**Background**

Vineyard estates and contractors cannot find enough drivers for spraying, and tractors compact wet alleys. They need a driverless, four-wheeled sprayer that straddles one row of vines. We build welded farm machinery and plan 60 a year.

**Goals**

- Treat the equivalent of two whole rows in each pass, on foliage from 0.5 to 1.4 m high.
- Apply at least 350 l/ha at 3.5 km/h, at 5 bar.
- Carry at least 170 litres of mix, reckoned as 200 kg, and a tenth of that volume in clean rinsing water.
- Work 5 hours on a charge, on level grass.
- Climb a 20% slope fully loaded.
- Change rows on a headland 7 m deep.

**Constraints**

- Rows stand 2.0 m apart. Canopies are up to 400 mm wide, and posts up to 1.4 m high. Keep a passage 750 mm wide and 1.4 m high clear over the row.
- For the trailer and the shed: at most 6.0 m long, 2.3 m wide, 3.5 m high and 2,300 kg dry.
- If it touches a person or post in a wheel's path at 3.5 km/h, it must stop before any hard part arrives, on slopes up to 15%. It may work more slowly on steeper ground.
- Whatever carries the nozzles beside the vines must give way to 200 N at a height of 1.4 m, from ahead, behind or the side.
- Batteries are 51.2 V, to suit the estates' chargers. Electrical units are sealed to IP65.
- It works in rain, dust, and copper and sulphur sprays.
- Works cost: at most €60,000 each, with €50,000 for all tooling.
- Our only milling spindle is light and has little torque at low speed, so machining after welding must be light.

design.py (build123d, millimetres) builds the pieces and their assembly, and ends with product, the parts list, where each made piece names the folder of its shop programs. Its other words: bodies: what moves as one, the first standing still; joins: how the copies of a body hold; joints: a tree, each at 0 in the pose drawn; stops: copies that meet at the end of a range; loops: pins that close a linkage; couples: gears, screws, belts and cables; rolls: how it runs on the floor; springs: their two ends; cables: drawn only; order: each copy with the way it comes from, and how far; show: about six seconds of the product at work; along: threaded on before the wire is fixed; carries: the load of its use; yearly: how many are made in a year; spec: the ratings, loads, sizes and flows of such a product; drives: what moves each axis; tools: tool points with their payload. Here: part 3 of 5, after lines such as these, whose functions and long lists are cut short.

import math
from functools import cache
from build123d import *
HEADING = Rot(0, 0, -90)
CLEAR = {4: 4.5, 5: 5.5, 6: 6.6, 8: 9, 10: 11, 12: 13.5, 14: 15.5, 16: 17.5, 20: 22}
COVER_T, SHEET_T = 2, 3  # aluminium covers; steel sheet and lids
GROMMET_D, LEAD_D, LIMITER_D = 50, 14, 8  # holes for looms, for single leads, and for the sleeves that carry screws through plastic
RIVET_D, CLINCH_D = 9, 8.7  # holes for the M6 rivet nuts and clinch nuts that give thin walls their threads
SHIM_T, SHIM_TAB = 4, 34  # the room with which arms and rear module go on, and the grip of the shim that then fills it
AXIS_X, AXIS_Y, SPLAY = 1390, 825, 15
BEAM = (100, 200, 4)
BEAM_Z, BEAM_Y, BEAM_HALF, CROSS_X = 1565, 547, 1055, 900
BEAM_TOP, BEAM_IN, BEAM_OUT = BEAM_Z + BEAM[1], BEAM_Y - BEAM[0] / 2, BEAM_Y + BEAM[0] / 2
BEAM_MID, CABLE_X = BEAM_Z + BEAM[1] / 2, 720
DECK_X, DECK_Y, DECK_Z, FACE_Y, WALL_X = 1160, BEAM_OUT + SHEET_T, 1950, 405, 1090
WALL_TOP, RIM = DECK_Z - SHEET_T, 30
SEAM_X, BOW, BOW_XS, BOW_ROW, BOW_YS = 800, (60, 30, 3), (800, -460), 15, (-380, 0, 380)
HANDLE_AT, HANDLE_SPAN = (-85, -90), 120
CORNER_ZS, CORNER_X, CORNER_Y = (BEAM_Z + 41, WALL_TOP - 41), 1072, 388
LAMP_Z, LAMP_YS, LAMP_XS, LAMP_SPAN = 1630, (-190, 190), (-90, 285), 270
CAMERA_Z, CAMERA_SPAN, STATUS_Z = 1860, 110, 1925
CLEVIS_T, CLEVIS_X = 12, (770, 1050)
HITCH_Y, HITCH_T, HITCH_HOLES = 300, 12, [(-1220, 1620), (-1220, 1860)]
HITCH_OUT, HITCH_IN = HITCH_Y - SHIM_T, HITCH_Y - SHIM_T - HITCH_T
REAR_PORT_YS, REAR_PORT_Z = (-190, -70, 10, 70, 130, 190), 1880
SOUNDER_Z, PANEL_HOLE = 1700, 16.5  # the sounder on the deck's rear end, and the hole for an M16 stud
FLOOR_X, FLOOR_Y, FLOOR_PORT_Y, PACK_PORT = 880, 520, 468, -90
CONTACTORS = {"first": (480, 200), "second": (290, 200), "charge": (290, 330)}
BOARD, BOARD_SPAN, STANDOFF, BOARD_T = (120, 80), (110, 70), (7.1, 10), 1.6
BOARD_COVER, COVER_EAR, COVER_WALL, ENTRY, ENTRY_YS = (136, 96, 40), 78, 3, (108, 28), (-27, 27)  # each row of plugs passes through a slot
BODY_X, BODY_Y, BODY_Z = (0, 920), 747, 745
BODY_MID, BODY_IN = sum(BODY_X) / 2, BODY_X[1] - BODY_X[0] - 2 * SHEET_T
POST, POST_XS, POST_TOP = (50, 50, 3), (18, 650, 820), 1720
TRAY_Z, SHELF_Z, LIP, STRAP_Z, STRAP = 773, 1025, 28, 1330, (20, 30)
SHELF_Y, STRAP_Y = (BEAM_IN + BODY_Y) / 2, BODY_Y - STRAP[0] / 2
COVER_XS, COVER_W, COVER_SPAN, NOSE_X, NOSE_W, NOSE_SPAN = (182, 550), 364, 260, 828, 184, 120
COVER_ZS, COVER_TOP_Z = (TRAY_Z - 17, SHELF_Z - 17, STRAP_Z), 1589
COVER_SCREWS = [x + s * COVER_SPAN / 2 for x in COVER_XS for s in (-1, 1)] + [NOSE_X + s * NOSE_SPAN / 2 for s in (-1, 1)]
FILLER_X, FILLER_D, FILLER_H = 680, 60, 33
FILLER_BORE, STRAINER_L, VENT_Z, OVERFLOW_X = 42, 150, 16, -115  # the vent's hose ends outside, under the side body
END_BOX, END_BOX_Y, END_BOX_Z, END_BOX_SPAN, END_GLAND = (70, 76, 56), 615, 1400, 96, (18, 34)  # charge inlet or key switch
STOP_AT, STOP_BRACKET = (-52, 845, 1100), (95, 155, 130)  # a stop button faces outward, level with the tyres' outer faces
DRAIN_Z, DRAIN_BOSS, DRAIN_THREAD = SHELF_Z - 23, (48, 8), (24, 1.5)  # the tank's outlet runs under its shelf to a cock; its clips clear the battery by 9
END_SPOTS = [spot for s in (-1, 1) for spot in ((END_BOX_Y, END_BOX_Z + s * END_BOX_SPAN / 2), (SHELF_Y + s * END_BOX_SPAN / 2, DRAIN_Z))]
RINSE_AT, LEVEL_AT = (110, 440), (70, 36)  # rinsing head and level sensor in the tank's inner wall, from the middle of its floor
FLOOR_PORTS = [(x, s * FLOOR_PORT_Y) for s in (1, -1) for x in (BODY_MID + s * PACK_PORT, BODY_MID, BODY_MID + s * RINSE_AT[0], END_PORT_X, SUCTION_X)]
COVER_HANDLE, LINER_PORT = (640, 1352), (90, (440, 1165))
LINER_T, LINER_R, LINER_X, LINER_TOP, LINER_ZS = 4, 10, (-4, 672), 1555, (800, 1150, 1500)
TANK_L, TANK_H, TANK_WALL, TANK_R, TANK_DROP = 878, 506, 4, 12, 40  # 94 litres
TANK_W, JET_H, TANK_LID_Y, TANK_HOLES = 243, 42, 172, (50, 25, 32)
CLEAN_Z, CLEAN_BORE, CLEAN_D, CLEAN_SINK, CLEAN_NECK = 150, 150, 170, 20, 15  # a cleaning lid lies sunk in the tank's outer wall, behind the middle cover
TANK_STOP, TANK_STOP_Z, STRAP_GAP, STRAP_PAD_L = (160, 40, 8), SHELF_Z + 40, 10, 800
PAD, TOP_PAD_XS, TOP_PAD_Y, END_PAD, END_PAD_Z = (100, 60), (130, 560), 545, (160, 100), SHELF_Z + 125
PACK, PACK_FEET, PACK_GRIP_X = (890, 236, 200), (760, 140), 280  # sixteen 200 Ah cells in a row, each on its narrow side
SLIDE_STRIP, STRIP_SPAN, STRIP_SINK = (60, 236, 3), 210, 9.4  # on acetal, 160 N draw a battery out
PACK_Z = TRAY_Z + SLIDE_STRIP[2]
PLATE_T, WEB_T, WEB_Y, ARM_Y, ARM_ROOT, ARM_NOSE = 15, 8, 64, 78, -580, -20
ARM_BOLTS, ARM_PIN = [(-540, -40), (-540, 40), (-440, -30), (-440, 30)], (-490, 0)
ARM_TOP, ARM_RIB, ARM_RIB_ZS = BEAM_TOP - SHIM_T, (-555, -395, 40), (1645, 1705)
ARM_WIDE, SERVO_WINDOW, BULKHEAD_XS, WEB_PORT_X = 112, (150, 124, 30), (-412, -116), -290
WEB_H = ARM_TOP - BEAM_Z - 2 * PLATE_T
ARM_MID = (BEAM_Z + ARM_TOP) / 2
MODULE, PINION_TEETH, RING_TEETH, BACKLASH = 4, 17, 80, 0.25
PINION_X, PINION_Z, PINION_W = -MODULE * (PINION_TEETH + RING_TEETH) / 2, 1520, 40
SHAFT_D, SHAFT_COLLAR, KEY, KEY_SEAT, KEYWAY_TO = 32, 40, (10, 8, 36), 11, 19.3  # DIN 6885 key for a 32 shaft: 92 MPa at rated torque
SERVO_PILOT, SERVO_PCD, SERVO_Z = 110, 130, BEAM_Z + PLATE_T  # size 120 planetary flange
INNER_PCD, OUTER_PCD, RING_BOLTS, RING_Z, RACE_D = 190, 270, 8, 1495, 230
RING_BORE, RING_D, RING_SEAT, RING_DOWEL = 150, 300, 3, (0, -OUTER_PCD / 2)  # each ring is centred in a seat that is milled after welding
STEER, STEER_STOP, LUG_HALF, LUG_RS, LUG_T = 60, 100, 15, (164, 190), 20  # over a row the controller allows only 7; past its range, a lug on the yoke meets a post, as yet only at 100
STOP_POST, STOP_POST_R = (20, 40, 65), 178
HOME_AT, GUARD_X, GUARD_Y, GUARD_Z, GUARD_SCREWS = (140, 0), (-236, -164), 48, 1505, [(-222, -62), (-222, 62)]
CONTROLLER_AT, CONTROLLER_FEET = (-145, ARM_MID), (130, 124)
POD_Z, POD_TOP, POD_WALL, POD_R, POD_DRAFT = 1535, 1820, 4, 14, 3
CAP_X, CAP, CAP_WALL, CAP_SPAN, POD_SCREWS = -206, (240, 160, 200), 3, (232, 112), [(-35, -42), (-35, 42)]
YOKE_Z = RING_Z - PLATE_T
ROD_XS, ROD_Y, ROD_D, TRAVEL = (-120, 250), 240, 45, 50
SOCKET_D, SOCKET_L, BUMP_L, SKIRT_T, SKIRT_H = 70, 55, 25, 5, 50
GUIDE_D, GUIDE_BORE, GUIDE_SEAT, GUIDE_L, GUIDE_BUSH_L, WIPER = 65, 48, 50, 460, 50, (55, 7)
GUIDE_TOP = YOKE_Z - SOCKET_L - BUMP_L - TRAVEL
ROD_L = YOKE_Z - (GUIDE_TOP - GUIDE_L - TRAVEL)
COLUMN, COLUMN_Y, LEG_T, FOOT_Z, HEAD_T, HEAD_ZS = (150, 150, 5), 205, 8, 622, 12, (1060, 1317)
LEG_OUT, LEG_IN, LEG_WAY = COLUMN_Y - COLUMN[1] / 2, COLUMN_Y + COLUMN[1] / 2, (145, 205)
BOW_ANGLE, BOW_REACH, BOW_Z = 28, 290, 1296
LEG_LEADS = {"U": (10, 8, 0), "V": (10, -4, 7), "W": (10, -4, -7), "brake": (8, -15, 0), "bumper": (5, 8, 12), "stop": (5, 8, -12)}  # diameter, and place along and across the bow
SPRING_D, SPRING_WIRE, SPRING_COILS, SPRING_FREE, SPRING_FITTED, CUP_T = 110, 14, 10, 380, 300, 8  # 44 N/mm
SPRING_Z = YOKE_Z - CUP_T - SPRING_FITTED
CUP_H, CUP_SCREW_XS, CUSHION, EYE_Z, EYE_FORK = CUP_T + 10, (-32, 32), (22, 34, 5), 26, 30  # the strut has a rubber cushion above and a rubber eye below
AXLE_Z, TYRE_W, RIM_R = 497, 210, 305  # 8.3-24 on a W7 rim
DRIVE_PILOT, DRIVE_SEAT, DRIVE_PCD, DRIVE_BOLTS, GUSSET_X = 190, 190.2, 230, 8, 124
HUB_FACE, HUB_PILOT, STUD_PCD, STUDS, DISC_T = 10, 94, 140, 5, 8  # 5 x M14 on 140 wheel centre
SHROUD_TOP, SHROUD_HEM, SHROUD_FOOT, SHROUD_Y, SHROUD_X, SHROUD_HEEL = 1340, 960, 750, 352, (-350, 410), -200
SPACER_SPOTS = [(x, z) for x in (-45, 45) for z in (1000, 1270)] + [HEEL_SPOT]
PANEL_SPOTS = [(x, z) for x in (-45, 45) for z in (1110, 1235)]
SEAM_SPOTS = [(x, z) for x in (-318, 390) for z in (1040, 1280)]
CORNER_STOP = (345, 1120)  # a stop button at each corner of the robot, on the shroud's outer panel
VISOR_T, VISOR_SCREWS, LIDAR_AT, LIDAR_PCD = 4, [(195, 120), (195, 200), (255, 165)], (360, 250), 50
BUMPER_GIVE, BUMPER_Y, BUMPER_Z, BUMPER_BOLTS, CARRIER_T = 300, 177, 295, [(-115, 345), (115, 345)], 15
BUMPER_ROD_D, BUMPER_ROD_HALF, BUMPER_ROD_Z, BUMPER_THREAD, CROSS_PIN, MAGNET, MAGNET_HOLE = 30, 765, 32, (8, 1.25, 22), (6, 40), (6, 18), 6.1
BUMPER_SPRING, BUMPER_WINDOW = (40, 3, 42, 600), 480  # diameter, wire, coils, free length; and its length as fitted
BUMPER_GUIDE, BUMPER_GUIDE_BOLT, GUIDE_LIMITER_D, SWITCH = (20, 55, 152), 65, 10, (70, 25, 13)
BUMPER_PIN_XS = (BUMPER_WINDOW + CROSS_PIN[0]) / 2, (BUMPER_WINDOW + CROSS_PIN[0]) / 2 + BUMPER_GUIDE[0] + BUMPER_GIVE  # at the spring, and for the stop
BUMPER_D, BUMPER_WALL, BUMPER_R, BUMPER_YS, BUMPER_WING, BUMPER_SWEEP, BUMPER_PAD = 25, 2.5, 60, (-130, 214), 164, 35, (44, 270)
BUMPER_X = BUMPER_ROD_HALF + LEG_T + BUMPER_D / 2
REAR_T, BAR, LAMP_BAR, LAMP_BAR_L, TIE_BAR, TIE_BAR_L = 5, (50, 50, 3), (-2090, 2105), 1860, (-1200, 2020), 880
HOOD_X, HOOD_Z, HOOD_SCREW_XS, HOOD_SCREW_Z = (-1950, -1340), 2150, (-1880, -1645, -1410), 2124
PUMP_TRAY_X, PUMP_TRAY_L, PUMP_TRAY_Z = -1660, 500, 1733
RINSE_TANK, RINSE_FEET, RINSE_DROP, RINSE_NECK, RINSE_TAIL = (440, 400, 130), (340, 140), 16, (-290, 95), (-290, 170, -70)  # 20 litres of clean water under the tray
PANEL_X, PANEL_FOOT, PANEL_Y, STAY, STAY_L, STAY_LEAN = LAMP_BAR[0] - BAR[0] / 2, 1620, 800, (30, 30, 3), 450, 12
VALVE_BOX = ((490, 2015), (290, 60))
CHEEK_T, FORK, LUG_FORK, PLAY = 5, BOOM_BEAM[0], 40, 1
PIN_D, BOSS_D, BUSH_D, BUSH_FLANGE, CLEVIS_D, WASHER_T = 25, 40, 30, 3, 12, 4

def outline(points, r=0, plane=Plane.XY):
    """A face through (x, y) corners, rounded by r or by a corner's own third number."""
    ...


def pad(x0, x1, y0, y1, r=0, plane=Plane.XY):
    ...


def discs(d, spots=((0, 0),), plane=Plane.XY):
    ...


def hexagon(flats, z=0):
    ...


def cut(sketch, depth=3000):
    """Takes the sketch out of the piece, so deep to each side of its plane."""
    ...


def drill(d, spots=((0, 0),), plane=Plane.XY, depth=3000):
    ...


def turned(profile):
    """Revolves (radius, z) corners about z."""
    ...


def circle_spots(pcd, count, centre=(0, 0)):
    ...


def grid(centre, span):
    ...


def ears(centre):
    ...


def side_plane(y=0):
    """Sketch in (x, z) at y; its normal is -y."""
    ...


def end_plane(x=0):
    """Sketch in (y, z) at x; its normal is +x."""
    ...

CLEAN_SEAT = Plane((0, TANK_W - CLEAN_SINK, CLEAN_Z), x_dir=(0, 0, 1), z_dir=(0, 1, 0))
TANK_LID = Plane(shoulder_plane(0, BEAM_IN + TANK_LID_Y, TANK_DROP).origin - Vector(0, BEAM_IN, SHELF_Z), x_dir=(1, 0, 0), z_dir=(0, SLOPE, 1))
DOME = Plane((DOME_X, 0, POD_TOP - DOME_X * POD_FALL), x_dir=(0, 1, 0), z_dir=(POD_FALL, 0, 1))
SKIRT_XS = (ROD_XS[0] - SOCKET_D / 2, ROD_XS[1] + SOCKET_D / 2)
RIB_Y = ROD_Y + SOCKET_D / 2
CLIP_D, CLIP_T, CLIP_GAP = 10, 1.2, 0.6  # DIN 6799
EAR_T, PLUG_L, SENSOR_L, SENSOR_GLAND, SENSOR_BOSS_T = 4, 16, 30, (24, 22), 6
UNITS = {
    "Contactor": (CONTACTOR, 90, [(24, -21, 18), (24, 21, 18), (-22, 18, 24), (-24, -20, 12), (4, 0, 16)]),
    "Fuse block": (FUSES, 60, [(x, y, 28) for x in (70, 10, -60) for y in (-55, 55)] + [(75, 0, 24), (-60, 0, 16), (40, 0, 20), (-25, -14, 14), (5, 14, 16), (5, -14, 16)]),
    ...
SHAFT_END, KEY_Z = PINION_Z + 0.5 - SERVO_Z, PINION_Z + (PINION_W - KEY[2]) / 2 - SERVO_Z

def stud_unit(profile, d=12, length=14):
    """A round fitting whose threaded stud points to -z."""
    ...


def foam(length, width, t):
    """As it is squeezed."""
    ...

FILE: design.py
@cache
def make_end_pad():
    return foam(*END_PAD, (BODY_IN - TANK_L) / 2)


@cache
def make_strap_pad():
    return foam(STRAP_PAD_L, STRAP[1], STRAP_GAP)


TAIL_L, COCK_Z = 55, 38


@cache
def make_tank_outlet():
    """A boss under the tank's floor that ends flush inside."""
    d, t = DRAIN_BOSS
    with BuildPart() as p:
        extrude(discs(d), -t)
        extrude(discs(TANK_HOLES[2] - 0.2), TANK_WALL)
        drill(DRAIN_THREAD[0])
    return p.part


@cache
def make_outlet_elbow():
    """Its stud points to -z and its tail to +y."""
    z = SHELF_Z - DRAIN_BOSS[1] - DRAIN_Z
    with BuildPart() as p:
        add(stud_unit([(16, 0), (16, z + 12), (0, z + 12)], DRAIN_THREAD[0], 11))
        extrude(discs(19, [(0, z)], side_plane()), -TAIL_L)
        drill(18, depth=z + 9)
        extrude(discs(15, [(0, z)], side_plane()), -TAIL_L, mode=Mode.SUBTRACT)
    return p.part


@cache
def make_drain_cock():
    """The tank's tail points to -z, the pump's to +y and the capped coupling to -y. Ball and lever are drawn as set for spraying"""
    with BuildPart() as p:
        extrude(pad(-END_BOX_SPAN / 2 - 9, END_BOX_SPAN / 2 + 9, -12, 12, 6), EAR_T)
        turned([(0, -40), (9.5, -40), (9.5, 0), (28, 0), (28, 66, 6), (9, 66), (9, 76), (0, 76)])
        extrude(pad(-10, 10, -12, 75, 6, Plane.XY.offset(76)), 8)
        extrude(discs(19, [(0, COCK_Z)], side_plane()), -TAIL_L - 10)
        extrude(discs(37, [(0, COCK_Z)], side_plane()), 50)
        extrude(discs(50, [(0, COCK_Z)], side_plane(-50)), 40)
        drill(15, depth=COCK_Z + 9)
        extrude(discs(14, [(0, COCK_Z)], side_plane()), -TAIL_L - 10, mode=Mode.SUBTRACT)
        drill(CLEAR[6], [(s * END_BOX_SPAN / 2, 0) for s in (-1, 1)])
    return p.part


def wall_elbow(nose, reach):
    """A fitting in the tank's wall whose tail points to +y. Its nose has this profile, and two holes along x so far inside."""
    with BuildPart() as p:
        turned([*nose, (12.4, -6), (12.4, 0), (24, 0), (24, 4), (14, 4), (14, 44), (0, 44)])
        extrude(discs(13, [(0, 28)], side_plane()), -TAIL_L)
        extrude(discs(14, plane=Plane.XY.offset(38)), -42 - reach, mode=Mode.SUBTRACT)
        extrude(discs(9, [(0, 28)], side_plane()), -TAIL_L, mode=Mode.SUBTRACT)
        drill(3.5, [(0, -reach)], end_plane())
    return p.part


@cache
def make_agitator_jet():
    """Two jets sweep the tank's floor."""
    return wall_elbow([(0, -26), (10, -26)], 19)


@cache
def make_rinsing_head():
    """A lance to the middle of the tank. The head, which its own jets turn, is drawn as one with it"""
    return wall_elbow([(0, -130), (12, -130, 6), (12, -100), (9, -96), (9, -12)], 115)


def rinse_body(inset):
    """The rinse tank's skin, or its room, with a foot that reaches out behind the tray to the neck."""
    (length, width, height), (x, y) = RINSE_TANK, RINSE_NECK
    floor = Plane.XY.offset(inset - RINSE_DROP - height)
    with BuildPart() as p:
        extrude(pad(inset - length / 2, length / 2 - inset, inset - width / 2, width / 2 - inset, 20 - inset, floor), height - 2 * inset)
        extrude(pad(x - 35 + inset, 0, y - 35 + inset, width / 2 - inset, 20 - inset, floor), 46 - 2 * inset)
        extrude(discs(50 - 2 * inset, [RINSE_NECK], floor), height + 50 - 2 * inset)
    return p.part


@cache
def make_rinse_tank():
    """Hangs by four bosses under z = 0. Its vented cap is drawn as one with it"""
    x, y, top = RINSE_TAIL
    with BuildPart() as p:
        add(rinse_body(0))
        extrude(discs(30, grid((0, 0), RINSE_FEET)), -RINSE_DROP)
        extrude(discs(62, [RINSE_NECK], Plane.XY.offset(16)), 22)
        add(rinse_body(TANK_WALL), mode=Mode.SUBTRACT)
        dip = 8 - RINSE_DROP - RINSE_TANK[2] - top
        extrude(discs(13, [(x, y)], Plane.XY.offset(top)), dip)
        extrude(discs(10, [(x, y)], Plane.XY.offset(top)), dip, mode=Mode.SUBTRACT)
        drill(6, grid((0, 0), RINSE_FEET), depth=12)
    return p.part


PACK_PLUGS, PACK_PLUG_Z = {"plus": -9, "minus": 9, "bus": 0}, 170


@cache
def make_battery():
    """Its angled plug stands out at -y, with the leads upward. By two sunken handles it is drawn out onto a lift table."""
    length, width, height = PACK
    with BuildPart() as p:
        extrude(pad(-length / 2, length / 2, -width / 2, width / 2, 10), height)
        extrude(pad(PACK_PORT - 36, PACK_PORT + 36, -width / 2 - 50, -width / 2, plane=Plane.XY.offset(PACK_PLUG_Z - 40)), 40)
        drill(8, grid((0, 0), PACK_FEET), depth=16)
        for x in (-PACK_GRIP_X, PACK_GRIP_X):
            cut(pad(x - 60, x + 60, 55, 145, 10, side_plane(width / 2)), 36)
            extrude(discs(12, [(width / 2 - 7, height / 2)], end_plane(x)), 60, both=True)
    return p.part


def bar_unit(span, height, depth):
    """A slim lamp or camera with an ear at each end."""
    with BuildPart() as p:
        extrude(pad(-span / 2 - 10, span / 2 + 10, -height / 2, height / 2, 8), EAR_T)
        extrude(pad(10 - span / 2, span / 2 - 10, -height / 2, height / 2, 8), depth)
        chamfer(p.edges().group_by(Axis.Z)[-1], 3)
        drill(CLEAR[6], [(-span / 2, 0), (span / 2, 0)])
    return p.part


@cache
def make_work_lamp():
    return bar_unit(LAMP_SPAN, 48, 26)


@cache
def make_camera():
    with BuildPart() as p:
        add(bar_unit(CAMERA_SPAN, 30, 26))
        drill(14, [(-28, 0), (28, 0)], Plane.XY.offset(26), 2)
    return p.part


@cache
def make_handle():
    half = HANDLE_SPAN / 2
    with BuildPart() as p:
        extrude(outline([(-half - 8, 0), (8 - half, 0), (8 - half, 24, 6), (half - 8, 24, 6), (half - 8, 0), (half + 8, 0), (half + 8, 34, 14), (-half - 8, 34, 14)], plane=side_plane()), 8, both=True)
        drill(6, [(-half, 0), (half, 0)], depth=14)
    return p.part


@cache
def make_grommet(d, t):
    r, lip = d / 2, d / 32
    with BuildPart() as p:
        turned([(r - 3, 2), (r + 2, 2), (r + 2, 0), (r, 0), (r, -t), (r + lip, -t), (r + lip, -t - 2), (r - 3, -t - 2)])
    return p.part


@cache
def make_cable_grip():
    """A split grommet with a tight bore for each lead: it keeps the bow's pull and twist from the wheel drive's plugs."""
    with BuildPart() as p:
        add(make_grommet(GROMMET_D, LEG_T))
        extrude(discs(GROMMET_D - 4, plane=Plane.XY.offset(2)), -LEG_T - 4)
        for d, x, y in LEG_LEADS.values():
            drill(d, [(x, y)])
    return p.part


@cache
def make_limiter(length, d=LIMITER_D):
    """A flanged sleeve that takes a screw's clamping force."""
    r = d / 2
    with BuildPart() as p:
        turned([(r - 0.8, 1), (1.5 * r, 1), (1.5 * r, 0), (r - 0.05, 0), (r - 0.05, -length), (r - 0.8, -length)])
    return p.part


@cache
def make_tube_plug():
    with BuildPart() as p:
        turned([(0, 4), (BUMPER_D / 2, 4, 2), (BUMPER_D / 2, 0), (BUMPER_D / 2 - BUMPER_WALL + 0.3, 0), (BUMPER_D / 2 - BUMPER_WALL + 0.3, -14), (0, -14)])
    return p.part


@cache
def make_bar_plug():
    outer, inner = BAR[0] / 2, BAR[0] / 2 - BAR[2]
    with BuildPart() as p:
        extrude(pad(-outer, outer, -outer, outer, 2 * BAR[2]), 5)
        extrude(pad(-inner, inner, -inner, inner, BAR[2]), -14)
    return p.part


RAM_MOTOR_X, RAM_MOTOR_END = 60, 270


@cache
def make_ram_case():
    """A screw actuator: its eye is the origin, on a pin along y, and the rod runs out along z."""
    half = (LUG_FORK - PLAY) / 2
    with BuildPart() as p:
        extrude(discs(30, plane=side_plane()), half, both=True)
        extrude(pad(-12, 12, -12, 12), 32)
        extrude(pad(-28, RAM_MOTOR_X + 28, -28, 28, 20, Plane.XY.offset(32)), 48)
        extrude(discs(54, plane=Plane.XY.offset(80)), 200)
        extrude(discs(40, plane=Plane.XY.offset(280)), 240)
        drill(30.1, plane=Plane.XY.offset(520), depth=400)
        drill(CLEVIS_D + 0.1, plane=side_plane())
    return p.part


@cache
def make_ram_motor():
    with BuildPart() as p:
        extrude(discs(56, [(RAM_MOTOR_X, 0)], Plane.XY.offset(80)), RAM_MOTOR_END - 80)
        chamfer(p.edges().group_by(Axis.Z)[-1], 6)
    return p.part


@cache
def make_ram_rod():
    """Its eye is the origin, and the rod lies at -z."""
    with BuildPart() as p:
        extrude(discs(30, plane=side_plane()), (FORK - PLAY) / 2, both=True)
        extrude(pad(-10, 10, -10, 10), -22)
        extrude(discs(30, plane=Plane.XY.offset(-22)), -438)
        drill(CLEVIS_D + 0.1, plane=side_plane())
    return p.part


# ---------------------------------------------------------------- standard parts
RIVET_FOLD, RIVET_THREAD, SUNK_HEAD = 2, 8, 8.96
FLATS = {8: 13, 10: 16, 12: 18, 14: 21, 16: 24, 20: 30}


@cache
def make_hex_bolt(d, length):
    with BuildPart() as p:
        extrude(hexagon(FLATS[d]), {8: 5.3, 10: 6.4, 12: 7.5, 14: 8.8, 16: 10, 20: 12.5}[d])
        extrude(discs(d), -length)
    return p.part


@cache
def make_cap_screw(d, length):
    with BuildPart() as p:
        extrude(discs({8: 13, 12: 18}[d]), d)
        extrude(discs(d), -length)
        extrude(hexagon({8: 6, 12: 10}[d], d), -0.55 * d, mode=Mode.SUBTRACT)
    return p.part


@cache
def make_button_screw(d, length):
    head, high = {4: 7.6, 6: 10.5, 8: 14}[d], 0.55 * d
    with BuildPart() as p:
        turned([(0, -length), (d / 2, -length), (d / 2, 0), (head / 2, 0), (head / 2, 0.15 * high), (0.43 * head, 0.55 * high), (0.42 * d, high), (0, high)])
        extrude(hexagon({4: 2.5, 6: 4, 8: 5}[d], high), -0.6 * high, mode=Mode.SUBTRACT)
    return p.part


@cache
def make_sunk_screw():
    with BuildPart() as p:
        turned([(0, -8), (2, -8), (2, 2 - SUNK_HEAD / 2), (SUNK_HEAD / 2, 0), (0, 0)])
        extrude(hexagon(2.5), -1.5, mode=Mode.SUBTRACT)
    return p.part


@cache
def make_nut(d, high, collar=0):
    with BuildPart() as p:
        extrude(hexagon(FLATS[d]), high)
        extrude(discs(0.9 * FLATS[d]), high + collar)
        drill(d)
    return p.part


@cache
def make_clinch_nut():
    with BuildPart() as p:
        turned([(3, -0.9), (4.35, -0.9), (4.35, 0), (5.5, 0), (5.5, 4), (3, 4)])
    return p.part


@cache
def make_rivet_nut(grip):
    """As set: flush at z = 0, with its fold behind the wall and its thread behind the fold. Its small countersunk head is left out"""
    r, fold = RIVET_D / 2, -grip - RIVET_FOLD
    with BuildPart() as p:
        turned([(3.4, 0), (r, 0), (r, -grip), (6.2, -grip), (6.2, fold), (r, fold), (r, fold - RIVET_THREAD), (3, fold - RIVET_THREAD), (3, fold), (3.4, fold)])
    return p.part


@cache
def make_weld_socket(thread, d, length):
    with BuildPart() as p:
        extrude(discs(d), length)
        drill(thread)
    return p.part


@cache
def make_plain_pin(d, length):
    with BuildPart() as p:
        extrude(discs(d), length)
        chamfer(p.edges().filter_by(GeomType.CIRCLE), d / 10)
    return p.part


@cache
def make_standoff():
    with BuildPart() as p:
        extrude(discs(STANDOFF[0]), STANDOFF[1])
        drill(4)
    return p.part


@cache
def make_spacer(length):
    with BuildPart() as p:
        extrude(hexagon(13), length)
        extrude(discs(6), -14)
        drill(6, plane=Plane.XY.offset(length), depth=14)
    return p.part


@cache
def make_spring_pin(d, length):
    """As it sits in its holes."""
    with BuildPart() as p:
        add(make_plain_pin(d, length))
        drill(0.6 * d)
        cut(pad(0, d, -0.5, 0.5))
    return p.part


@cache
def make_circlip():
    with BuildPart() as p:
        extrude(discs(20), CLIP_T)
        drill(CLIP_D)
        cut(pad(0, 12, -4.2, 4.2))
    return p.part


# ---------------------------------------------------------------- where each copy goes, and in which order
PLACES, BODIES, JOINS, JOINTS, DRIVES, STOPS, COUPLES, LOOPS, SPRINGS, WHEELS = {}, {"frame": []}, [], [], [], [], [], [], [], []
X, Y, Z = Vector(1, 0, 0), Vector(0, 1, 0), Vector(0, 0, 1)
SCREW, LONG_SCREW, SHORT_SCREW = "Screw M6x12", "Screw M6x16", "Screw M6x10"


def at(x=0, y=0, z=0, up=Z, along=None):
    """A place with its z along up and its x along along."""
    return Plane((x, y, z), x_dir=along or (Y if abs(Vector(up).X) > 0.9 else X - Vector(up).normalized() * Vector(up).normalized().X), z_dir=up).location


def point(place, x=0, y=0, z=0):
    return [round(v, 3) for v in (place * Pos(x, y, z)).position]


def way(place, direction=Z):
    return [round(v, 5) for v in (place * Pos(direction)).position - place.position]


def world(v):
    """A point or direction of the robot, as the robot stands."""
    return way(HEADING, Vector(v))

class Stage:
    """Copies that go together one after the other: the whole robot, or a group that is built aside."""

    def __init__(self, name, body="frame", frame=Location()):
        self.name, self.body, self.frame, self.steps = name, body, frame, []

    def copy(self, name, place, body=None):
        PLACES.setdefault(name, []).append(HEADING * self.frame * place)
        BODIES.setdefault(body or self.body, []).append(copy := f"{name}-{len(PLACES[name])}")
        return copy

    def step(self, copies, direction=None, travel=100):
        self.steps.append({"put": list(copies), **({"from": way(HEADING * self.frame, direction), "travel": travel} if self.steps and direction else {})})

    def put(self, name, place, direction=None, travel=100, body=None, **joins):
        """One copy, which comes from direction; weld=[...] and the like join it to copies that are there."""
        self.step([copy := self.copy(name, place, body)], direction, travel)
        JOINS.extend([copy, other, kind] for kind, others in joins.items() for other in others)
        return copy

    def each(self, name, places, travel=50, body=None, sign=1, **joins):
        """Several copies that come along their own z, as screws do."""
        copies = [self.copy(name, place, body) for place in places]
        self.step(copies, Vector(way(places[0])) * sign, travel)
        JOINS.extend([copy, other, kind] for copy in copies for kind, others in joins.items() for other in others)
        return copies

    def take(self, group, direction, travel=300):
        self.steps.append({"group": group.name, "steps": group.steps})
        self.step(["@" + group.name], direction, travel)


def joint(name, kind, on, moves, where, axis, limits=None, **more):
    JOINTS.append({"name": name, "type": kind, "on": on, "moves": moves, "at": world(where), "axis": world(axis), **({"range": limits} if limits else {}), **more})


def plate(hand, z, t):
    """A flat piece drawn for +y, between z and z + t; for the other hand it is turned over."""
    return Pos(0, 0, z) if hand > 0 else Pos(0, 0, z + t) * Rot(180, 0, 0)


def upright(y0, y1):
    """A flat piece drawn in (x, z), between y0 and y1."""
    return at(0, max(y0, y1), 0, -Y, X)


def half_turn(sign):
    return Rot(0, 0, 90 - 90 * sign)


def sleeved(stage, limiter, screw, places, travel=30):
    stage.each(limiter, places, travel)
    stage.each(screw, [place * Pos(0, 0, 1) for place in places], travel)


def nuts(stage, wall, places, grip=SHEET_T):
    """Rivet nuts, set in a wall once it is painted."""
    stage.each(f"Rivet nut {grip}", places, 20, crimp=[wall])


def screws(stage, places, t):
    """The screws for the rivet nuts at places, through a piece that is t thick."""
    stage.each(LONG_SCREW, [place * Pos(0, 0, t) for place in places])


def mount(stage, name, sheet, z, centre=None):
    centre, span = centre or UNITS[name][0][0], UNITS[name][0][1]
    nuts(stage, sheet, places := [Pos(x, y, z) for x, y in grid(centre, span)])
    stage.put(name, Pos(*centre, z), Z, 400)
    screws(stage, places, EAR_T)


def board_sheet(stage, name, place, board, z, direction, weld):
    """A sheet that gets a board's standoffs on the press, and is then welded in."""
    group = Stage(name.lower())
    sheet = group.put(name, place, weld=weld)
    group.each("Standoff", [Pos(x, y, z - SHEET_T) for x, y in grid(*board)], 20, sign=-1, press=[sheet])
    stage.take(group, direction, 100)
    return sheet


def mount_board(stage, name, board, sheet, z):
    nuts(stage, sheet, places := [Pos(x, y, z) for x, y in ears(board[0])])
    top = z - SHEET_T + STANDOFF[1]
    stage.put(name, Pos(*board[0], top), Z, 40)
    stage.each("Screw M4x8", [Pos(x, y, top + BOARD_T) for x, y in grid(*board)])
    cover = stage.put("Board cover", Pos(*board[0], z), Z, 400)
    screws(stage, places, EAR_T)
    for seal, y in zip(("Entry seal", "Second entry seal"), ENTRY_YS):
        stage.each(seal, [Pos(*board[0], z) * Pos(0, y, BOARD_COVER[2])], 20, press=[cover])


WALLS = {}  # the frame's pieces that take rivet nuts and pads


def portal(robot):
    """The welded frame with its deck walls and side cradles."""
    beam = {1: robot.put("Left beam", at(0, BEAM_Y, BEAM_MID, X, Y))}
    rear = Stage("rear cross beam")
    cross = {e: stage.put("Cross beam", at(e * CROSS_X, 0, BEAM_MID, Y, -X), -Y, weld=[beam[1]]) for e, stage in ((1, robot), (-1, rear))}
    for s in (1, -1):
        rear.each("Hitch diaphragm", [at(-CROSS_X, s * HITCH_IN, BEAM_MID, Y * s)], BEAM_IN - HITCH_IN + 10, weld=[cross[-1]])
    robot.take(rear, -Y, 100)
    beam[-1] = robot.put("Right beam", at(0, -BEAM_Y, BEAM_MID, X, Y), -Y, weld=cross.values())
    clevis = {(e, s, z): robot.put("Clevis plate", half_turn(e) * plate(e * s, z, CLEVIS_T), Z * rise, weld=[beam[s]])
              for e in (1, -1) for s in (1, -1) for z, rise in ((BEAM_Z - CLEVIS_T, -1), (BEAM_TOP, 1))}
    for s in (1, -1):
        robot.put("Hitch plate", upright(s * HITCH_IN, s * HITCH_OUT), -X, weld=[cross[-1]])
    floor = robot.put("Floor", Pos(0, 0, BEAM_Z - SHEET_T), -Z, weld=[*beam.values(), *cross.values()])
    for s in (1, -1):
        posts = [robot.put("Cradle post", Pos(x, s * (BEAM_IN - POST[1] / 2), BODY_Z) * half_turn(-s), -Z, 200, weld=[beam[s]]) for x in POST_XS]
        shelves = [robot.put("Shelf", Pos(BODY_MID, s * SHELF_Y, z), Y * s, weld=posts) for z in (SHELF_Z, TRAY_Z)]
        across, end = lambda x: at(x + SHEET_T * (s < 0), 0, 0, X * s, Y * s), Stage(f"cradle end {s}")
        front = robot.put("Front cradle end", across(BODY_X[1] - SHEET_T), X, weld=[*shelves, clevis[1, s, BEAM_Z - CLEVIS_T]])
        sheet = end.put("Rear cradle end", across(BODY_X[0]), weld=[*shelves, posts[0]])
        end.each("Clinch nut", [at(BODY_X[0] + SHEET_T, s * y, z, X) for y, z in END_SPOTS], 10, press=[sheet])
        robot.take(end, -X, 100)
        for wall, e in ((sheet, -1), (front, 1)):
            robot.each("Tank stop", [at(BODY_MID + e * BODY_IN / 2, s * SHELF_Y, TANK_STOP_Z, X * -e)], weld=[wall])
            WALLS["cradle end", s, e] = wall
        WALLS["stop", s] = robot.put("Stop bracket", Pos(BODY_X[0], s * STOP_AT[1], STOP_AT[2]) * plate(s, 0, 0), -X, weld=[sheet])
        WALLS["beam", s], WALLS["posts", s], WALLS["shelves", s] = beam[s], posts, shelves[::-1]
        WALLS["side", s] = robot.put("Deck wall", Pos(0, s * DECK_Y, 0) * half_turn(s), Y * s, weld=[beam[s]])
    for x in BOW_XS:
        WALLS["bow", x] = robot.put("Roof bow", at(x, 0, WALL_TOP - BOW[1] / 2, -Y, X), Z, weld=[WALLS["side", s] for s in (1, -1)])
    WALLS["end", 1] = robot.put("Front panel", Pos(DECK_X, 0, 0), X, 300, weld=[cross[1]])
    WALLS["end", -1] = robot.put("Rear panel", Pos(-DECK_X, 0, 0) * half_turn(-1), -X, 400, weld=[cross[-1]])
    return floor, clevis


def electrics(robot, floor):
    for name in ("Fuse block", "Converter", "Logic converter", "Computer", "Safety controller", "Radio unit", "Stop receiver"):
        mount(robot, name, floor, BEAM_Z)
    for centre in CONTACTORS.values():
        mount(robot, "Contactor", floor, BEAM_Z, centre)
    robot.each("Grommet 50x3", [Pos(x, y, BEAM_Z) for x, y in FLOOR_PORTS], 20)
    robot.each("Grommet 50x3", [at(-DECK_X, y, REAR_PORT_Z, -X) for y in REAR_PORT_YS], 20)
    for s in (1, -1):
        for y, side in ((BEAM_OUT, s), (BEAM_IN, -s)):
            robot.each("Grommet 50x4", [at(e * CABLE_X, s * y, BEAM_MID, Y * side) for e in (1, -1)], 20)
        robot.each("Grommet 14x4", [at(x, s * BEAM_IN, LAMP_Z, Y * -s) for x in LAMP_XS], 20)
    units = [("Work lamp", WALLS["beam", s], [at(x, s * BEAM_OUT, LAMP_Z, Y * s) for x in LAMP_XS], LAMP_SPAN, BEAM[2]) for s in (1, -1)]
    units += [("Work lamp", WALLS["end", 1], [at(DECK_X, y, LAMP_Z, X) for y in LAMP_YS], LAMP_SPAN, SHEET_T), ("Camera", WALLS["end", 1], [at(DECK_X, 0, CAMERA_Z, X)], CAMERA_SPAN, SHEET_T)]
    for name, wall, places, span, grip in units:
        nuts(robot, wall, holes := [place * Pos(s * span / 2, 0, 0) for place in places for s in (-1, 1)], grip)
        robot.each(name, places)
        screws(robot, holes, EAR_T)
    robot.each("Status lamp", [at(DECK_X, 0, STATUS_Z, X)])
    robot.each("Nut M12x1", [at(DECK_X - SHEET_T, 0, STATUS_Z, -X)], 20)
    robot.each("Sounder", [at(-DECK_X, 0, SOUNDER_Z, -X)])
    robot.each("Nut M16x1", [at(SHEET_T - DECK_X, 0, SOUNDER_Z, X)], 20)
    for e in (1, -1):
        for s in (1, -1):
            nuts(robot, WALLS["side", s], side := [at(e * CORNER_X, s * DECK_Y, z, Y * s) for z in CORNER_ZS])
            nuts(robot, WALLS["end", e], end := [at(e * DECK_X, s * CORNER_Y, z, X * e) for z in CORNER_ZS])
            robot.put("Corner cover", Pos(e * DECK_X, s * DECK_Y, (BEAM_Z + WALL_TOP) / 2) * half_turn(e) * Rot(90 - 90 * e * s, 0, 0), X * e + Y * s)
            screws(robot, side, COVER_T)
            screws(robot, end, COVER_T)


CORNERS = {"front left": (1, 1), "front right": (1, -1), "rear left": (-1, 1), "rear right": (-1, -1)}

CONTROLLER = at(CONTROLLER_AT[0], -(WEB_Y + WEB_T), CONTROLLER_AT[1], -Y, X)


def corner_frames(name):
    """The arm's frame, the leg's frame, and the side of the leg on which the tunnel lies."""
    e, s = CORNERS[name]
    leg = Pos(e * AXIS_X, s * AXIS_Y, 0) * half_turn(e)
    return leg * Rot(0, 0, e * s * SPLAY), leg, -e * s


def arm(name):
    """The welded arm with its slewing ring, servo, pinion and controller."""
    frame, leg, hand = corner_frames(name)
    stage, pinion_body, steered = Stage(name + " corner", frame=frame), name + " pinion", name + " yoke"
    base = stage.put("Steering plate", Pos(0, 0, BEAM_Z))
    webs = [stage.put("Arm web", upright(s * WEB_Y, s * (WEB_Y + WEB_T)), Z, weld=[base]) for s in (1, -1)]
    bulkheads = [stage.put("Arm bulkhead", at(x, 0, ARM_MID, X), Z, WEB_H + 10, weld=[base, *webs]) for x in BULKHEAD_XS]
    stage.put("Arm top", Pos(0, 0, ARM_TOP - PLATE_T), Z, weld=webs + bulkheads)
    for z in ARM_RIB_ZS:
        stage.put("Arm rib", plate(-hand, z, SKIRT_T), Y * -hand, weld=[webs[hand > 0]])
    for s in (1, -1):
        stage.put("Stop post", Rot(0, 0, s * (STEER_STOP + LUG_HALF)) * Pos(STOP_POST_R, s * STOP_POST[1] / 2, BEAM_Z - STOP_POST[2]), -Z, weld=[base])
    stage.each("Grommet 50x15", [Pos(0, 0, SERVO_Z)], 30)
    for place in [at(BULKHEAD_XS[0], 0, ARM_MID, -X)] + [at(WEB_PORT_X, s * (WEB_Y + WEB_T), ARM_MID, Y * s) for s in (1, -1)]:
        stage.each("Grommet 50x8", [place], 20)
    ring = stage.copy("Slewing outer ring", Rot(0, 0, hand * SPLAY) * Pos(0, 0, RING_Z), steered)
    stage.step([stage.copy("Slewing inner ring", Pos(0, 0, RING_Z)), ring], -Z)
    stage.each("Screw M12x35", [Pos(x, y, SERVO_Z) for x, y in circle_spots(INNER_PCD, RING_BOLTS)], 60)
    phase = (180 - hand * SPLAY) % (360 / RING_TEETH) * RING_TEETH / PINION_TEETH + 180 / PINION_TEETH
    shaft = Pos(PINION_X, 0, SERVO_Z) * Rot(0, 0, phase)
    servo = [stage.copy("Steering servo", Pos(PINION_X, 0, SERVO_Z)), stage.copy("Servo shaft", shaft, pinion_body)]
    stage.step(servo, Z, 320)
    stage.each("Screw M8x25", [Pos(x, y, SERVO_Z + 12) for x, y in circle_spots(SERVO_PCD, 4, (PINION_X, 0))])
    stage.put("Key", shaft * Pos(KEY_SEAT, 0, KEY_Z), Vector(way(shaft, X)), 6, pinion_body)
    pinion = stage.put("Pinion", shaft * Pos(0, 0, PINION_Z - SERVO_Z), -Z, 60, pinion_body)
    stage.put("End washer", Pos(PINION_X, 0, PINION_Z - WASHER_T), -Z, 30, pinion_body)
    stage.each("Bolt M10x25", [at(PINION_X, 0, PINION_Z - WASHER_T, -Z)], body=pinion_body)
    stage.put("Pinion guard", Location(), -Z, 80)
    stage.each(SCREW, [at(x, y, BEAM_Z - COVER_T, -Z) for x, y in GUARD_SCREWS])
    stage.each("Home sensor", [Pos(*HOME_AT, SERVO_Z)])
    stage.each("Corner controller", [CONTROLLER])
    stage.each(SCREW, [CONTROLLER * Pos(x, y, EAR_T) for x, y in grid((0, 0), CONTROLLER_FEET)])
    joint(name + " steer", "hinge", "frame", steered, point(leg, z=RING_Z), [0, 0, 1], [-STEER, STEER])
    joint(pinion_body, "hinge", "frame", pinion_body, point(frame, PINION_X, 0, PINION_Z), [0, 0, 1])
    COUPLES.append({"follows": pinion_body, "drive": name + " steer", "ratio": -RING_TEETH / PINION_TEETH, "between": [pinion, ring]})
    # 2.4 Nm (4.8 at peak) at 3,000 rpm, through 80:1 and 80:17, with 85% efficiency
    DRIVES.append({"joint": name + " steer", "by": servo, "rated": 750, "peak": 1500, "speed": 45, "brake": True})
    return stage


def strut(name):
    """Spring and damper are put together in a press. The strut then ends 10 past the leg's travel, which the rods' bolts draw home."""
    _, frame, hand = corner_frames(name)
    stage, leg = Stage(name + " strut", name + " yoke", frame * Pos(0, hand * COLUMN_Y, 0)), name + " leg"
    stage.step([stage.copy("Damper", Pos(0, 0, HEAD_ZS[0] + HEAD_T), leg), stage.copy("Damper rod", Pos(0, 0, YOKE_Z - CUP_H - CUSHION[2]))])
    stage.put("Damper cushion", Pos(0, 0, YOKE_Z - CUP_H), Z, 60)
    spring = stage.put("Spring", Pos(0, 0, SPRING_Z), Z, 340, leg)
    stage.put("Spring cup", at(0, 0, YOKE_Z, -Z), Z, 60)
    stage.put("Damper cushion", at(0, 0, YOKE_Z, -Z), Z, 60)
    stage.each("End washer", [Pos(0, 0, YOKE_Z + CUSHION[2])])
    stage.each("Lock nut M10", [Pos(0, 0, YOKE_Z + CUSHION[2] + WASHER_T)])
    SPRINGS.append({"copy": spring, "from": [leg, point(HEADING * stage.frame, z=SPRING_Z)], "to": [stage.body, point(HEADING * stage.frame, z=YOKE_Z - CUP_T)]})
    return stage


def bumper(robot, name):
    """The carrier with its switch, and then the sliding frame, which is built on the bench with its guides on it."""
    _, frame, hand = corner_frames(name)
    stage, leg, face = Stage(name + " bumper", name + " bumper", frame * Pos(0, hand * BUMPER_Y, BUMPER_Z)), name + " leg", LEG_OUT + CARRIER_T
    pins_at = lambda x, s: [at(e * x, 0, s * (BUMPER_ROD_Z - CROSS_PIN[1] / 2), Z * s) for e in (1, -1)]
    inward = lambda spots, y: [at(x, hand * y, z, Y * hand) for x, z in spots]
    robot.put("Bumper carrier", Pos(0, 0, BUMPER_Z) * upright(hand * LEG_OUT, hand * face), Y * hand, 30)
    robot.each("Bolt M10x30", inward(BUMPER_BOLTS, face))
    robot.each("Bumper switch", inward([(0, BUMPER_Z - BUMPER_ROD_Z)], face))
    robot.each(SCREW, inward([(e * SWITCH[0] / 2, BUMPER_Z - BUMPER_ROD_Z) for e in (1, -1)], face + EAR_T))

    upper = stage.put("Bumper rod", at(0, 0, BUMPER_ROD_Z, X))
    spring = stage.put("Bumper spring", at(-BUMPER_WINDOW / 2, 0, BUMPER_ROD_Z, X), X, BUMPER_ROD_HALF + BUMPER_WINDOW, leg)
    stage.each("Cross pin", pins_at(BUMPER_PIN_XS[0], 1), press=[upper])
    guides = [stage.put("Bumper guide", at((e * (BUMPER_WINDOW + BUMPER_GUIDE[0]) - hand * BUMPER_GUIDE[0]) / 2, 0, 0, X * hand, Y * hand), X * e, BUMPER_ROD_HALF, leg) for e in (1, -1)]
    lower = stage.put("Bumper rod", at(0, 0, -BUMPER_ROD_Z, X), X, 2 * BUMPER_ROD_HALF)
    pins = stage.each("Cross pin", pins_at(BUMPER_PIN_XS[1], -1), press=[lower])
    stage.each("Switch magnet", [at(0, hand * (MAGNET[1] + 1 - BUMPER_ROD_D / 2), -BUMPER_ROD_Z, Y * -hand)], glue=[lower])
    for e, guide, pin in zip((1, -1), guides, pins):
        bar = Stage(f"{stage.name} bar {e}", stage.body, stage.frame * half_turn(e) * plate(e * hand, 0, 0))
        tab = bar.put("Bumper tab", at(BUMPER_ROD_HALF, 0, 0, X))
        tube = bar.put("Bumper tube", place := Pos(BUMPER_X, -BUMPER_Y, 0), X, weld=[tab])
        bar.each("Bumper pad", [place * at(0, BUMPER_YS[0], 0, -Y)], BUMPER_PAD[1] + 10, glue=[tube])
        bar.each("Tube plug", [place * Pos(0, BUMPER_YS[1], 0) * Rot(0, 0, BUMPER_SWEEP) * at(0, BUMPER_WING, 0, Y)], 30, press=[tube])
        stage.take(bar, X * e, 50)
        stage.each("Screw M8x25", [at(e * (BUMPER_ROD_HALF + LEG_T), 0, s * BUMPER_ROD_Z, X * e) for s in (1, -1)])
        STOPS.append({"joint": stage.body, "at": -e * BUMPER_GIVE, "between": [pin, guide]})
    robot.take(stage, Y * hand, 320)
    sleeved(robot, "Guide limiter", "Bolt M8x70", inward(grid((0, BUMPER_Z), (BUMPER_WINDOW + BUMPER_GUIDE[0], 2 * BUMPER_GUIDE_BOLT)), face + BUMPER_GUIDE[1]), 70)
    joint(stage.body, "slide", leg, stage.body, point(stage.frame, z=-BUMPER_ROD_Z), way(frame, X), [-BUMPER_GIVE, BUMPER_GIVE])
    ends = [point(HEADING * stage.frame, e * BUMPER_WINDOW / 2, 0, BUMPER_ROD_Z) for e in (-1, 1)]
    SPRINGS.append({"copy": spring, "from": [leg, ends[0]], "to": [stage.body, ends[1]], "window": True})


def bow_frame(hand):
    """In the leg's frame, with x along the bow of its leads."""
    return Rot(0, 0, hand * BOW_ANGLE)


def leg_group(name):
    """The welded leg with its bushes, spring and wheel drive."""
    _, frame, hand = corner_frames(name)
    stage, wheel = Stage(name + " leg", name + " leg", frame), name + " wheel"
    column = lambda z: Pos(0, hand * COLUMN_Y, z) * half_turn(hand)
    axle, eye = at(0, 0, AXLE_Z, Y * hand, X * -hand), HEAD_ZS[0] + HEAD_T + EYE_Z
    lower = stage.put("Lower head plate", plate(hand, HEAD_ZS[0], HEAD_T))
    for piece, s in (("Damper lug", hand), ("Tapped damper lug", -hand)):
        stage.put(piece, Pos(0, hand * COLUMN_Y, eye) * upright(s * EYE_FORK / 2, s * (EYE_FORK / 2 + HEAD_T)), Z, weld=[lower])
    below = stage.put("Lower column", column(FOOT_Z + LEG_T), -Z, weld=[lower])
    above = stage.put("Upper column", column(HEAD_ZS[0] + HEAD_T), Z, weld=[lower])
    upper = stage.put("Upper head plate", plate(hand, HEAD_ZS[1], HEAD_T), Z, weld=[above])
    tubes = [stage.put("Guide tube", Pos(x, hand * ROD_Y, GUIDE_TOP - GUIDE_L), Z, GUIDE_L, weld=[lower, upper]) for x in ROD_XS]
    grip = bow_frame(hand) * Pos(BOW_REACH, 0, BOW_Z)
    lug = stage.put("Cable lug", grip * at(LEG_T * (hand < 0), 0, 0, X * hand, Y * hand), -Z, 50, weld=[upper])
    foot = stage.put("Foot plate", plate(hand, FOOT_Z, LEG_T), -Z, weld=[below])  # after boring, in a jig that stands in the bush seats
    hub = stage.put("Hub plate", at(0, hand * (LEG_OUT - PLATE_T * (hand < 0)), AXLE_Z, -Y, X), Y * -hand, weld=[foot, below])
    for x in (GUSSET_X, -GUSSET_X - LEG_T):
        stage.put("Gusset", at(x + LEG_T * (hand < 0), hand * LEG_OUT, FOOT_Z, X * hand, Y * hand), -Z, weld=[foot, hub])
    for x, tube in zip(ROD_XS, tubes):
        for mouth in (at(x, hand * ROD_Y, GUIDE_TOP), at(x, hand * ROD_Y, GUIDE_TOP - GUIDE_L, -Z)):
            stage.each("Guide bush", [mouth * Pos(0, 0, -WIPER[1] - GUIDE_BUSH_L)], 70, press=[tube])
            stage.each("Rod wiper", [mouth], 20, press=[tube])
    for wall, low in ((below, True), (above, False)):
        nuts(stage, wall, [at(x, hand * LEG_IN, z, Y * hand) for x, z in SPACER_SPOTS if (z < HEAD_ZS[0]) == low], COLUMN[2])
    nuts(stage, above, [at(x, hand * LEG_OUT, z, Y * -hand) for x, z in PANEL_SPOTS], COLUMN[2])
    stage.each("Cable grip", [grip * at(up=-X, along=Z)], 30, press=[lug])
    stage.each("Grommet 50x12", [Pos(LEG_WAY[0], hand * LEG_WAY[1], HEAD_ZS[0] + HEAD_T)], 30, press=[lower])
    stage.take(strut(name), Z, 300)
    stage.each("Screw M12x55", [at(0, hand * (COLUMN_Y + EYE_FORK / 2 + HEAD_T), eye, Y * hand)], 120)
    drive = [stage.copy("Wheel drive", axle), stage.copy("Wheel hub", axle, wheel)]
    stage.step(drive, Y * -hand, 260)
    stage.each("Screw M12x35", [axle * Pos(x, y, LEG_OUT) for x, y in circle_spots(DRIVE_PCD, DRIVE_BOLTS)])
    joint(name + " spring", "slide", name + " yoke", stage.body, point(frame, ROD_XS[0], hand * ROD_Y, GUIDE_TOP), [0, 0, 1], [-TRAVEL, TRAVEL])
    joint(wheel, "hinge", stage.body, wheel, point(frame, z=AXLE_Z), [0, 1, 0])
    # 9.5 Nm (19 at peak) at 3,000 rpm, through 90:1, with 92% efficiency
    DRIVES.append({"joint": wheel, "by": drive, "rated": 780, "peak": 1500, "speed": 200, "brake": True})
    return stage, tubes


def corner(robot, name, clevis):
    """A corner is built on the bench, bolted into its clevis, and then dressed."""
    arm_frame, frame, hand = corner_frames(name)
    stage, yoke, leg_body, wheel = arm(name), Stage(name + " yoke", name + " yoke", frame), name + " leg", name + " wheel"
    top = yoke.put("Yoke plate" if hand > 0 else "Mirrored yoke plate", Pos(0, 0, YOKE_Z))
    yoke.put("Steering lug", Rot(0, 0, -hand * SPLAY) * Pos(0, 0, RING_Z), Z, weld=[top])
    sockets = [yoke.put("Rod socket", Pos(x, hand * ROD_Y, YOKE_Z - SOCKET_L), -Z, weld=[top]) for x in ROD_XS]
    skirt = yoke.put("Yoke skirt", plate(hand, YOKE_Z - SKIRT_H, SKIRT_H), -Z, weld=[top, *sockets])
    rib = yoke.put("Yoke rib", at(SKIRT_XS[0], hand * (RIB_Y + SKIRT_T / 2), YOKE_Z - SKIRT_H / 2, X, Y), -Z, weld=[top, skirt, *sockets])
    yoke.put("Yoke floor", plate(hand, YOKE_Z - SOCKET_L, SOCKET_L - SKIRT_H), -Z, weld=[skirt, rib, *sockets])
    yoke.each("Ring dowel", [Pos(RING_DOWEL[0], hand * RING_DOWEL[1], YOKE_Z)], 30, press=[top])
    yoke.each("Grommet 50x15", [Pos(0, 0, RING_Z)], 30)
    rods = yoke.each("Guide rod", [Pos(x, hand * ROD_Y, YOKE_Z - ROD_L) for x in ROD_XS], 80, sign=-1)
    yoke.each("Bolt M16x40", [Pos(x, hand * ROD_Y, RING_Z) for x in ROD_XS])
    bumps = [yoke.put("Bump stop", Pos(x, hand * ROD_Y, YOKE_Z - SOCKET_L - BUMP_L), -Z, ROD_L, press=[rod]) for x, rod in zip(ROD_XS, rods)]
    stage.take(yoke, -Z)
    stage.frame, stage.body = frame, yoke.body
    stage.each("Screw M12x35", [at(x, y, YOKE_Z, -Z) for x, y in circle_spots(OUTER_PCD, RING_BOLTS)])
    leg, tubes = leg_group(name)
    stage.take(leg, -Z, ROD_L)
    washers = stage.each("Rod washer", [at(x, hand * ROD_Y, YOKE_Z - ROD_L, -Z) for x in ROD_XS], 20)
    stage.each("Bolt M16x30", [at(x, hand * ROD_Y, YOKE_Z - ROD_L - LEG_T, -Z) for x in ROD_XS])
    stage.each("Screw M8x30", [Pos(x, hand * COLUMN_Y, RING_Z) for x in CUP_SCREW_XS], 35)
    STOPS.extend([{"joint": name + " spring", "at": TRAVEL, "between": [tubes[0], bumps[0]]}, {"joint": name + " spring", "at": -TRAVEL, "between": [tubes[0], washers[0]]}])
    robot.take(stage, Vector(way(arm_frame, X)), 400)

    robot.frame = arm_frame
    robot.put("Clevis shim", plate(-hand, ARM_TOP, SHIM_T), Y * -hand, 260)
    for z, up, low in ((BEAM_TOP + CLEVIS_T, Z, BEAM_TOP), (BEAM_Z - CLEVIS_T, -Z, BEAM_Z - CLEVIS_T)):
        robot.each("Spring pin", [at(*ARM_PIN, z, -up)], 30, sign=-1, press=[clevis[(*CORNERS[name], low)]])
        robot.each("Bolt M14x30", [at(x, y, z, up) for x, y in ARM_BOLTS])
    robot.frame, robot.body = frame, leg_body
    inside = lambda spots, y: [at(x, hand * y, z, Y * hand) for x, z in spots]
    outside = lambda spots, y: [at(x, hand * y, z, Y * -hand) for x, z in spots]
    robot.each("Shroud spacer", inside(SPACER_SPOTS, LEG_IN))
    shroud = Stage(name + " shroud", leg_body, frame)
    wrap = shroud.put("Right shroud" if hand > 0 else "Left shroud", Location())
    shroud.each("Clinch nut", inside(SEAM_SPOTS, LEG_OUT + COVER_T), 10, press=[wrap])
    robot.take(shroud, Y * hand)
    robot.each(SCREW, inside(SPACER_SPOTS, SHROUD_Y))
    panel = Stage(name + " panel", leg_body, frame)
    panel.put("Shroud panel", upright(hand * (LEG_OUT - SHEET_T), hand * LEG_OUT))
    panel.each("Stop button", outside([CORNER_STOP], LEG_OUT - SHEET_T))
    panel.each("Nut M16x1", inside([CORNER_STOP], LEG_OUT), 20)
    robot.take(panel, Y * -hand, 100)
    screws(robot, outside(PANEL_SPOTS, LEG_OUT), SHEET_T)
    robot.each(SHORT_SCREW, outside(SEAM_SPOTS, LEG_OUT - SHEET_T))
    bumper(robot, name)
    visor = Stage(name + " visor", yoke.body, frame)  # the rear pair looks backward
    visor.put("Visor", plate(hand, RING_Z, VISOR_T))
    visor.put("Lidar", Pos(LIDAR_AT[0], hand * LIDAR_AT[1], RING_Z), -Z)
    visor.each(SCREW, [Pos(x, hand * y, RING_Z + VISOR_T) for x, y in circle_spots(LIDAR_PCD, 3, LIDAR_AT)])
    robot.take(visor, Z, 80)
    robot.each(SCREW, [Pos(x, hand * y, RING_Z + VISOR_T) for x, y in VISOR_SCREWS], body=yoke.body)
    axle = at(0, 0, AXLE_Z, Y * hand, X * -hand)
    tyre = robot.copy("Tyre", at(0, 0, AXLE_Z, Y * -CORNERS[name][0], X), wheel)
    robot.step([robot.copy("Rim", axle, wheel), tyre], Y * -hand, 250)
    robot.each("Wheel nut", [axle * at(x, y, -HUB_FACE - DISC_T, -Z) for x, y in circle_spots(STUD_PCD, STUDS)], body=wheel)
    WHEELS.append([wheel, tyre])

    robot.frame, robot.body, pod = arm_frame, "frame", Stage(name + " pod", frame=arm_frame)
    robot.each("Pod spacer", [Pos(x, y, ARM_TOP) for x, y in grid((CAP_X, 0), CAP_SPAN) + POD_SCREWS])
    pod.put("Pod", Location())
    pod.each("GNSS aerial", [DOME.location])
    pod.each("Nut M12x1", [DOME.location * at(0, 0, -POD_WALL, -Z)], 20)
    robot.take(pod, Z, 480)
    robot.put("Pod cap", Pos(CAP_X, 0, POD_TOP), Z, 200)
    sleeved(robot, "Limiter 7", LONG_SCREW, [Pos(x, y, POD_TOP + CAP_WALL) for x, y in grid((CAP_X, 0), CAP_SPAN)])
    sleeved(robot, "Limiter 4", SCREW, [Pos(x, y, POD_TOP) for x, y in POD_SCREWS])
    robot.frame = Location()


def end_place(s, y, z):
    """On the rear face of a side body, with its y upward."""
    return at(BODY_X[0], s * y, z, -X, -Y)


def stop_place(s):
    return at(STOP_AT[0], s * STOP_AT[1], STOP_AT[2], Y * s, X * -s)


def tank_frame(s):
    return Pos(BODY_MID, s * BEAM_IN, SHELF_Z) * half_turn(s)


def tank_wall(x, z):
    """On the tank's inner wall, with its y upward."""
    return at(x, 0, z, -Y, X)


def side_body(robot, s):
    out, left = Y * s, lambda x, y=0, z=0: Pos(x, s * y, z) * half_turn(s)
    robot.each("Slide strip", [Pos(BODY_MID + e * PACK_FEET[0] / 2, s * SHELF_Y, TRAY_Z) for e in (1, -1)])
    robot.each("Sunk screw M4x8", [Pos(x, y, PACK_Z - (STRIP_SINK - SUNK_HEAD) / 2) for x, y in grid((BODY_MID, s * SHELF_Y), (PACK_FEET[0], STRIP_SPAN))])
    tank = Stage(f"tank {s}", frame=tank_frame(s))
    shell = tank.put("Tank", Location())
    filler, vent = (TANK_LID.location * Pos(e * s * (FILLER_X - BODY_MID), 0, 0) for e in (1, -1))
    neck = tank.each("Filler neck", [filler], weld=[shell])  # all fittings are spin welded
    tank.each("Tank vent", [vent * half_turn(s)], weld=[shell])
    tank.each("Agitator jet", [tank_wall(0, JET_H)], weld=[shell])
    tank.each("Rinsing head", [tank_wall(*RINSE_AT)], 150, weld=[shell])
    tank.each("Sensor boss", [tank_wall(*LEVEL_AT)], weld=[shell])
    tank.each("Cleaning ring", [CLEAN_SEAT.location], weld=[shell])
    tank.put("Tank outlet", Pos(0, SHELF_Y - BEAM_IN, 0), -Z, weld=[shell])
    tank.each("Level sensor", [tank_wall(*LEVEL_AT) * Pos(0, 0, SENSOR_BOSS_T)], 30)
    tank.each("Cleaning lid", [CLEAN_SEAT.location * Pos(0, 0, CLEAN_NECK)])
    for e in (1, -1):
        robot.each("End pad", [at(BODY_MID + e * BODY_IN / 2, s * SHELF_Y, END_PAD_Z, X * -e)], glue=[WALLS["cradle end", s, e]])
    robot.take(tank, out)
    robot.steps[-1] = {"put": ["@" + tank.name], "path": [world(Z * (DRAIN_BOSS[1] + 1)), world(out * 340)]}  # its outlet drops into the shelf
    for x in TOP_PAD_XS:
        robot.put("Top pad", at(x, s * TOP_PAD_Y, BEAM_Z, -Z), out, 250, glue=[WALLS["beam", s]])
    robot.each("Spill collar", [tank.frame * filler], press=neck)
    robot.each("Outlet elbow", [at(BODY_MID, s * SHELF_Y, SHELF_Z - DRAIN_BOSS[1], -Z, -Y)])
    robot.put("Battery", left(BODY_MID, SHELF_Y, PACK_Z), out, 320)
    robot.each("Bolt M8x16", [at(x, y, TRAY_Z - SHEET_T, -Z) for x, y in grid((BODY_MID, s * SHELF_Y), PACK_FEET)])
    strap = Stage(f"strap {s}")
    bar = strap.put("Tank strap", at(BODY_MID, s * STRAP_Y, STRAP_Z, X, out))
    strap.each("Strap pad", [at(BODY_MID, s * (BODY_Y - STRAP[0]), STRAP_Z, -out)], glue=[bar])
    robot.take(strap, out, 100)
    for x, e in zip(BODY_X, (-1, 1)):
        robot.each(SCREW, [at(x, s * STRAP_Y, STRAP_Z, X * e)])
    rows = [[at(x, s * BODY_Y, z, out) for x in COVER_SCREWS] for z in COVER_ZS[:2]] + [[at(x, s * BEAM_OUT, COVER_TOP_Z, out) for x in COVER_SCREWS[:4]]]
    for wall, row, grip in zip([*WALLS["shelves", s], WALLS["beam", s]], rows, (SHEET_T, SHEET_T, BEAM[2])):
        nuts(robot, wall, row, grip)
    robot.put("Rear cover", left(COVER_XS[0]), out)
    cover, (x, z) = Stage(f"middle cover {s}"), COVER_HANDLE
    cover.put("Left middle cover" if s > 0 else "Right middle cover", left(COVER_XS[1]))
    cover.each("Handle", [at(x, s * (BODY_Y + COVER_T), z, out)])
    cover.each(SCREW, [at(x + e * HANDLE_SPAN / 2, s * BODY_Y, z, -out) for e in (1, -1)])
    robot.take(cover, out, 100)
    robot.put("Front cover", left(NOSE_X), out)
    screws(robot, sum(rows, []), COVER_T)
    robot.each(SCREW, [at(x, s * (BODY_Y + COVER_T), STRAP_Z, out) for x in COVER_SCREWS])
    robot.each("Neck strainer", [tank.frame * filler * Pos(0, 0, FILLER_H)], STRAINER_L + 10)
    robot.each("Filler cap", [tank.frame * filler * Pos(0, 0, FILLER_H)])
    robot.each("Charge inlet" if s > 0 else "Key switch", [end_place(s, END_BOX_Y, END_BOX_Z)])
    robot.each("Drain cock", [end_place(s, SHELF_Y, DRAIN_Z)])
    robot.each(SCREW, [at(BODY_X[0] - EAR_T, s * y, z, -X) for y, z in END_SPOTS], 100)
    nuts(robot, WALLS["stop", s], holes := [stop_place(s) * Pos(0, e * END_BOX_SPAN / 2, 0) for e in (1, -1)])
    robot.each("Stop box", [stop_place(s)])
    screws(robot, holes, EAR_T)
    inner = BEAM_IN - POST[1]
    for post, x in zip(WALLS["posts", s], POST_XS[:2]):
        nuts(robot, post, [at(x, s * inner, z, -out) for z in LINER_ZS])
    robot.put("Tunnel liner", upright(s * inner, s * (inner - LINER_T)), -out, 40)
    sleeved(robot, "Limiter 4", LONG_SCREW, [at(x, s * (inner - LINER_T), z, -out) for x in POST_XS[:2] for z in LINER_ZS])


RINSE_PLACE = Pos(PUMP_TRAY_X, 0, PUMP_TRAY_Z - SHEET_T)


def valve_box_place(s):
    return at(PANEL_X, s * VALVE_BOX[0][0], VALVE_BOX[0][1], X, Y)


def hood_places(s):
    return [at(x, s * (HITCH_Y + REAR_T), HOOD_SCREW_Z, Y * s) for x in HOOD_SCREW_XS]
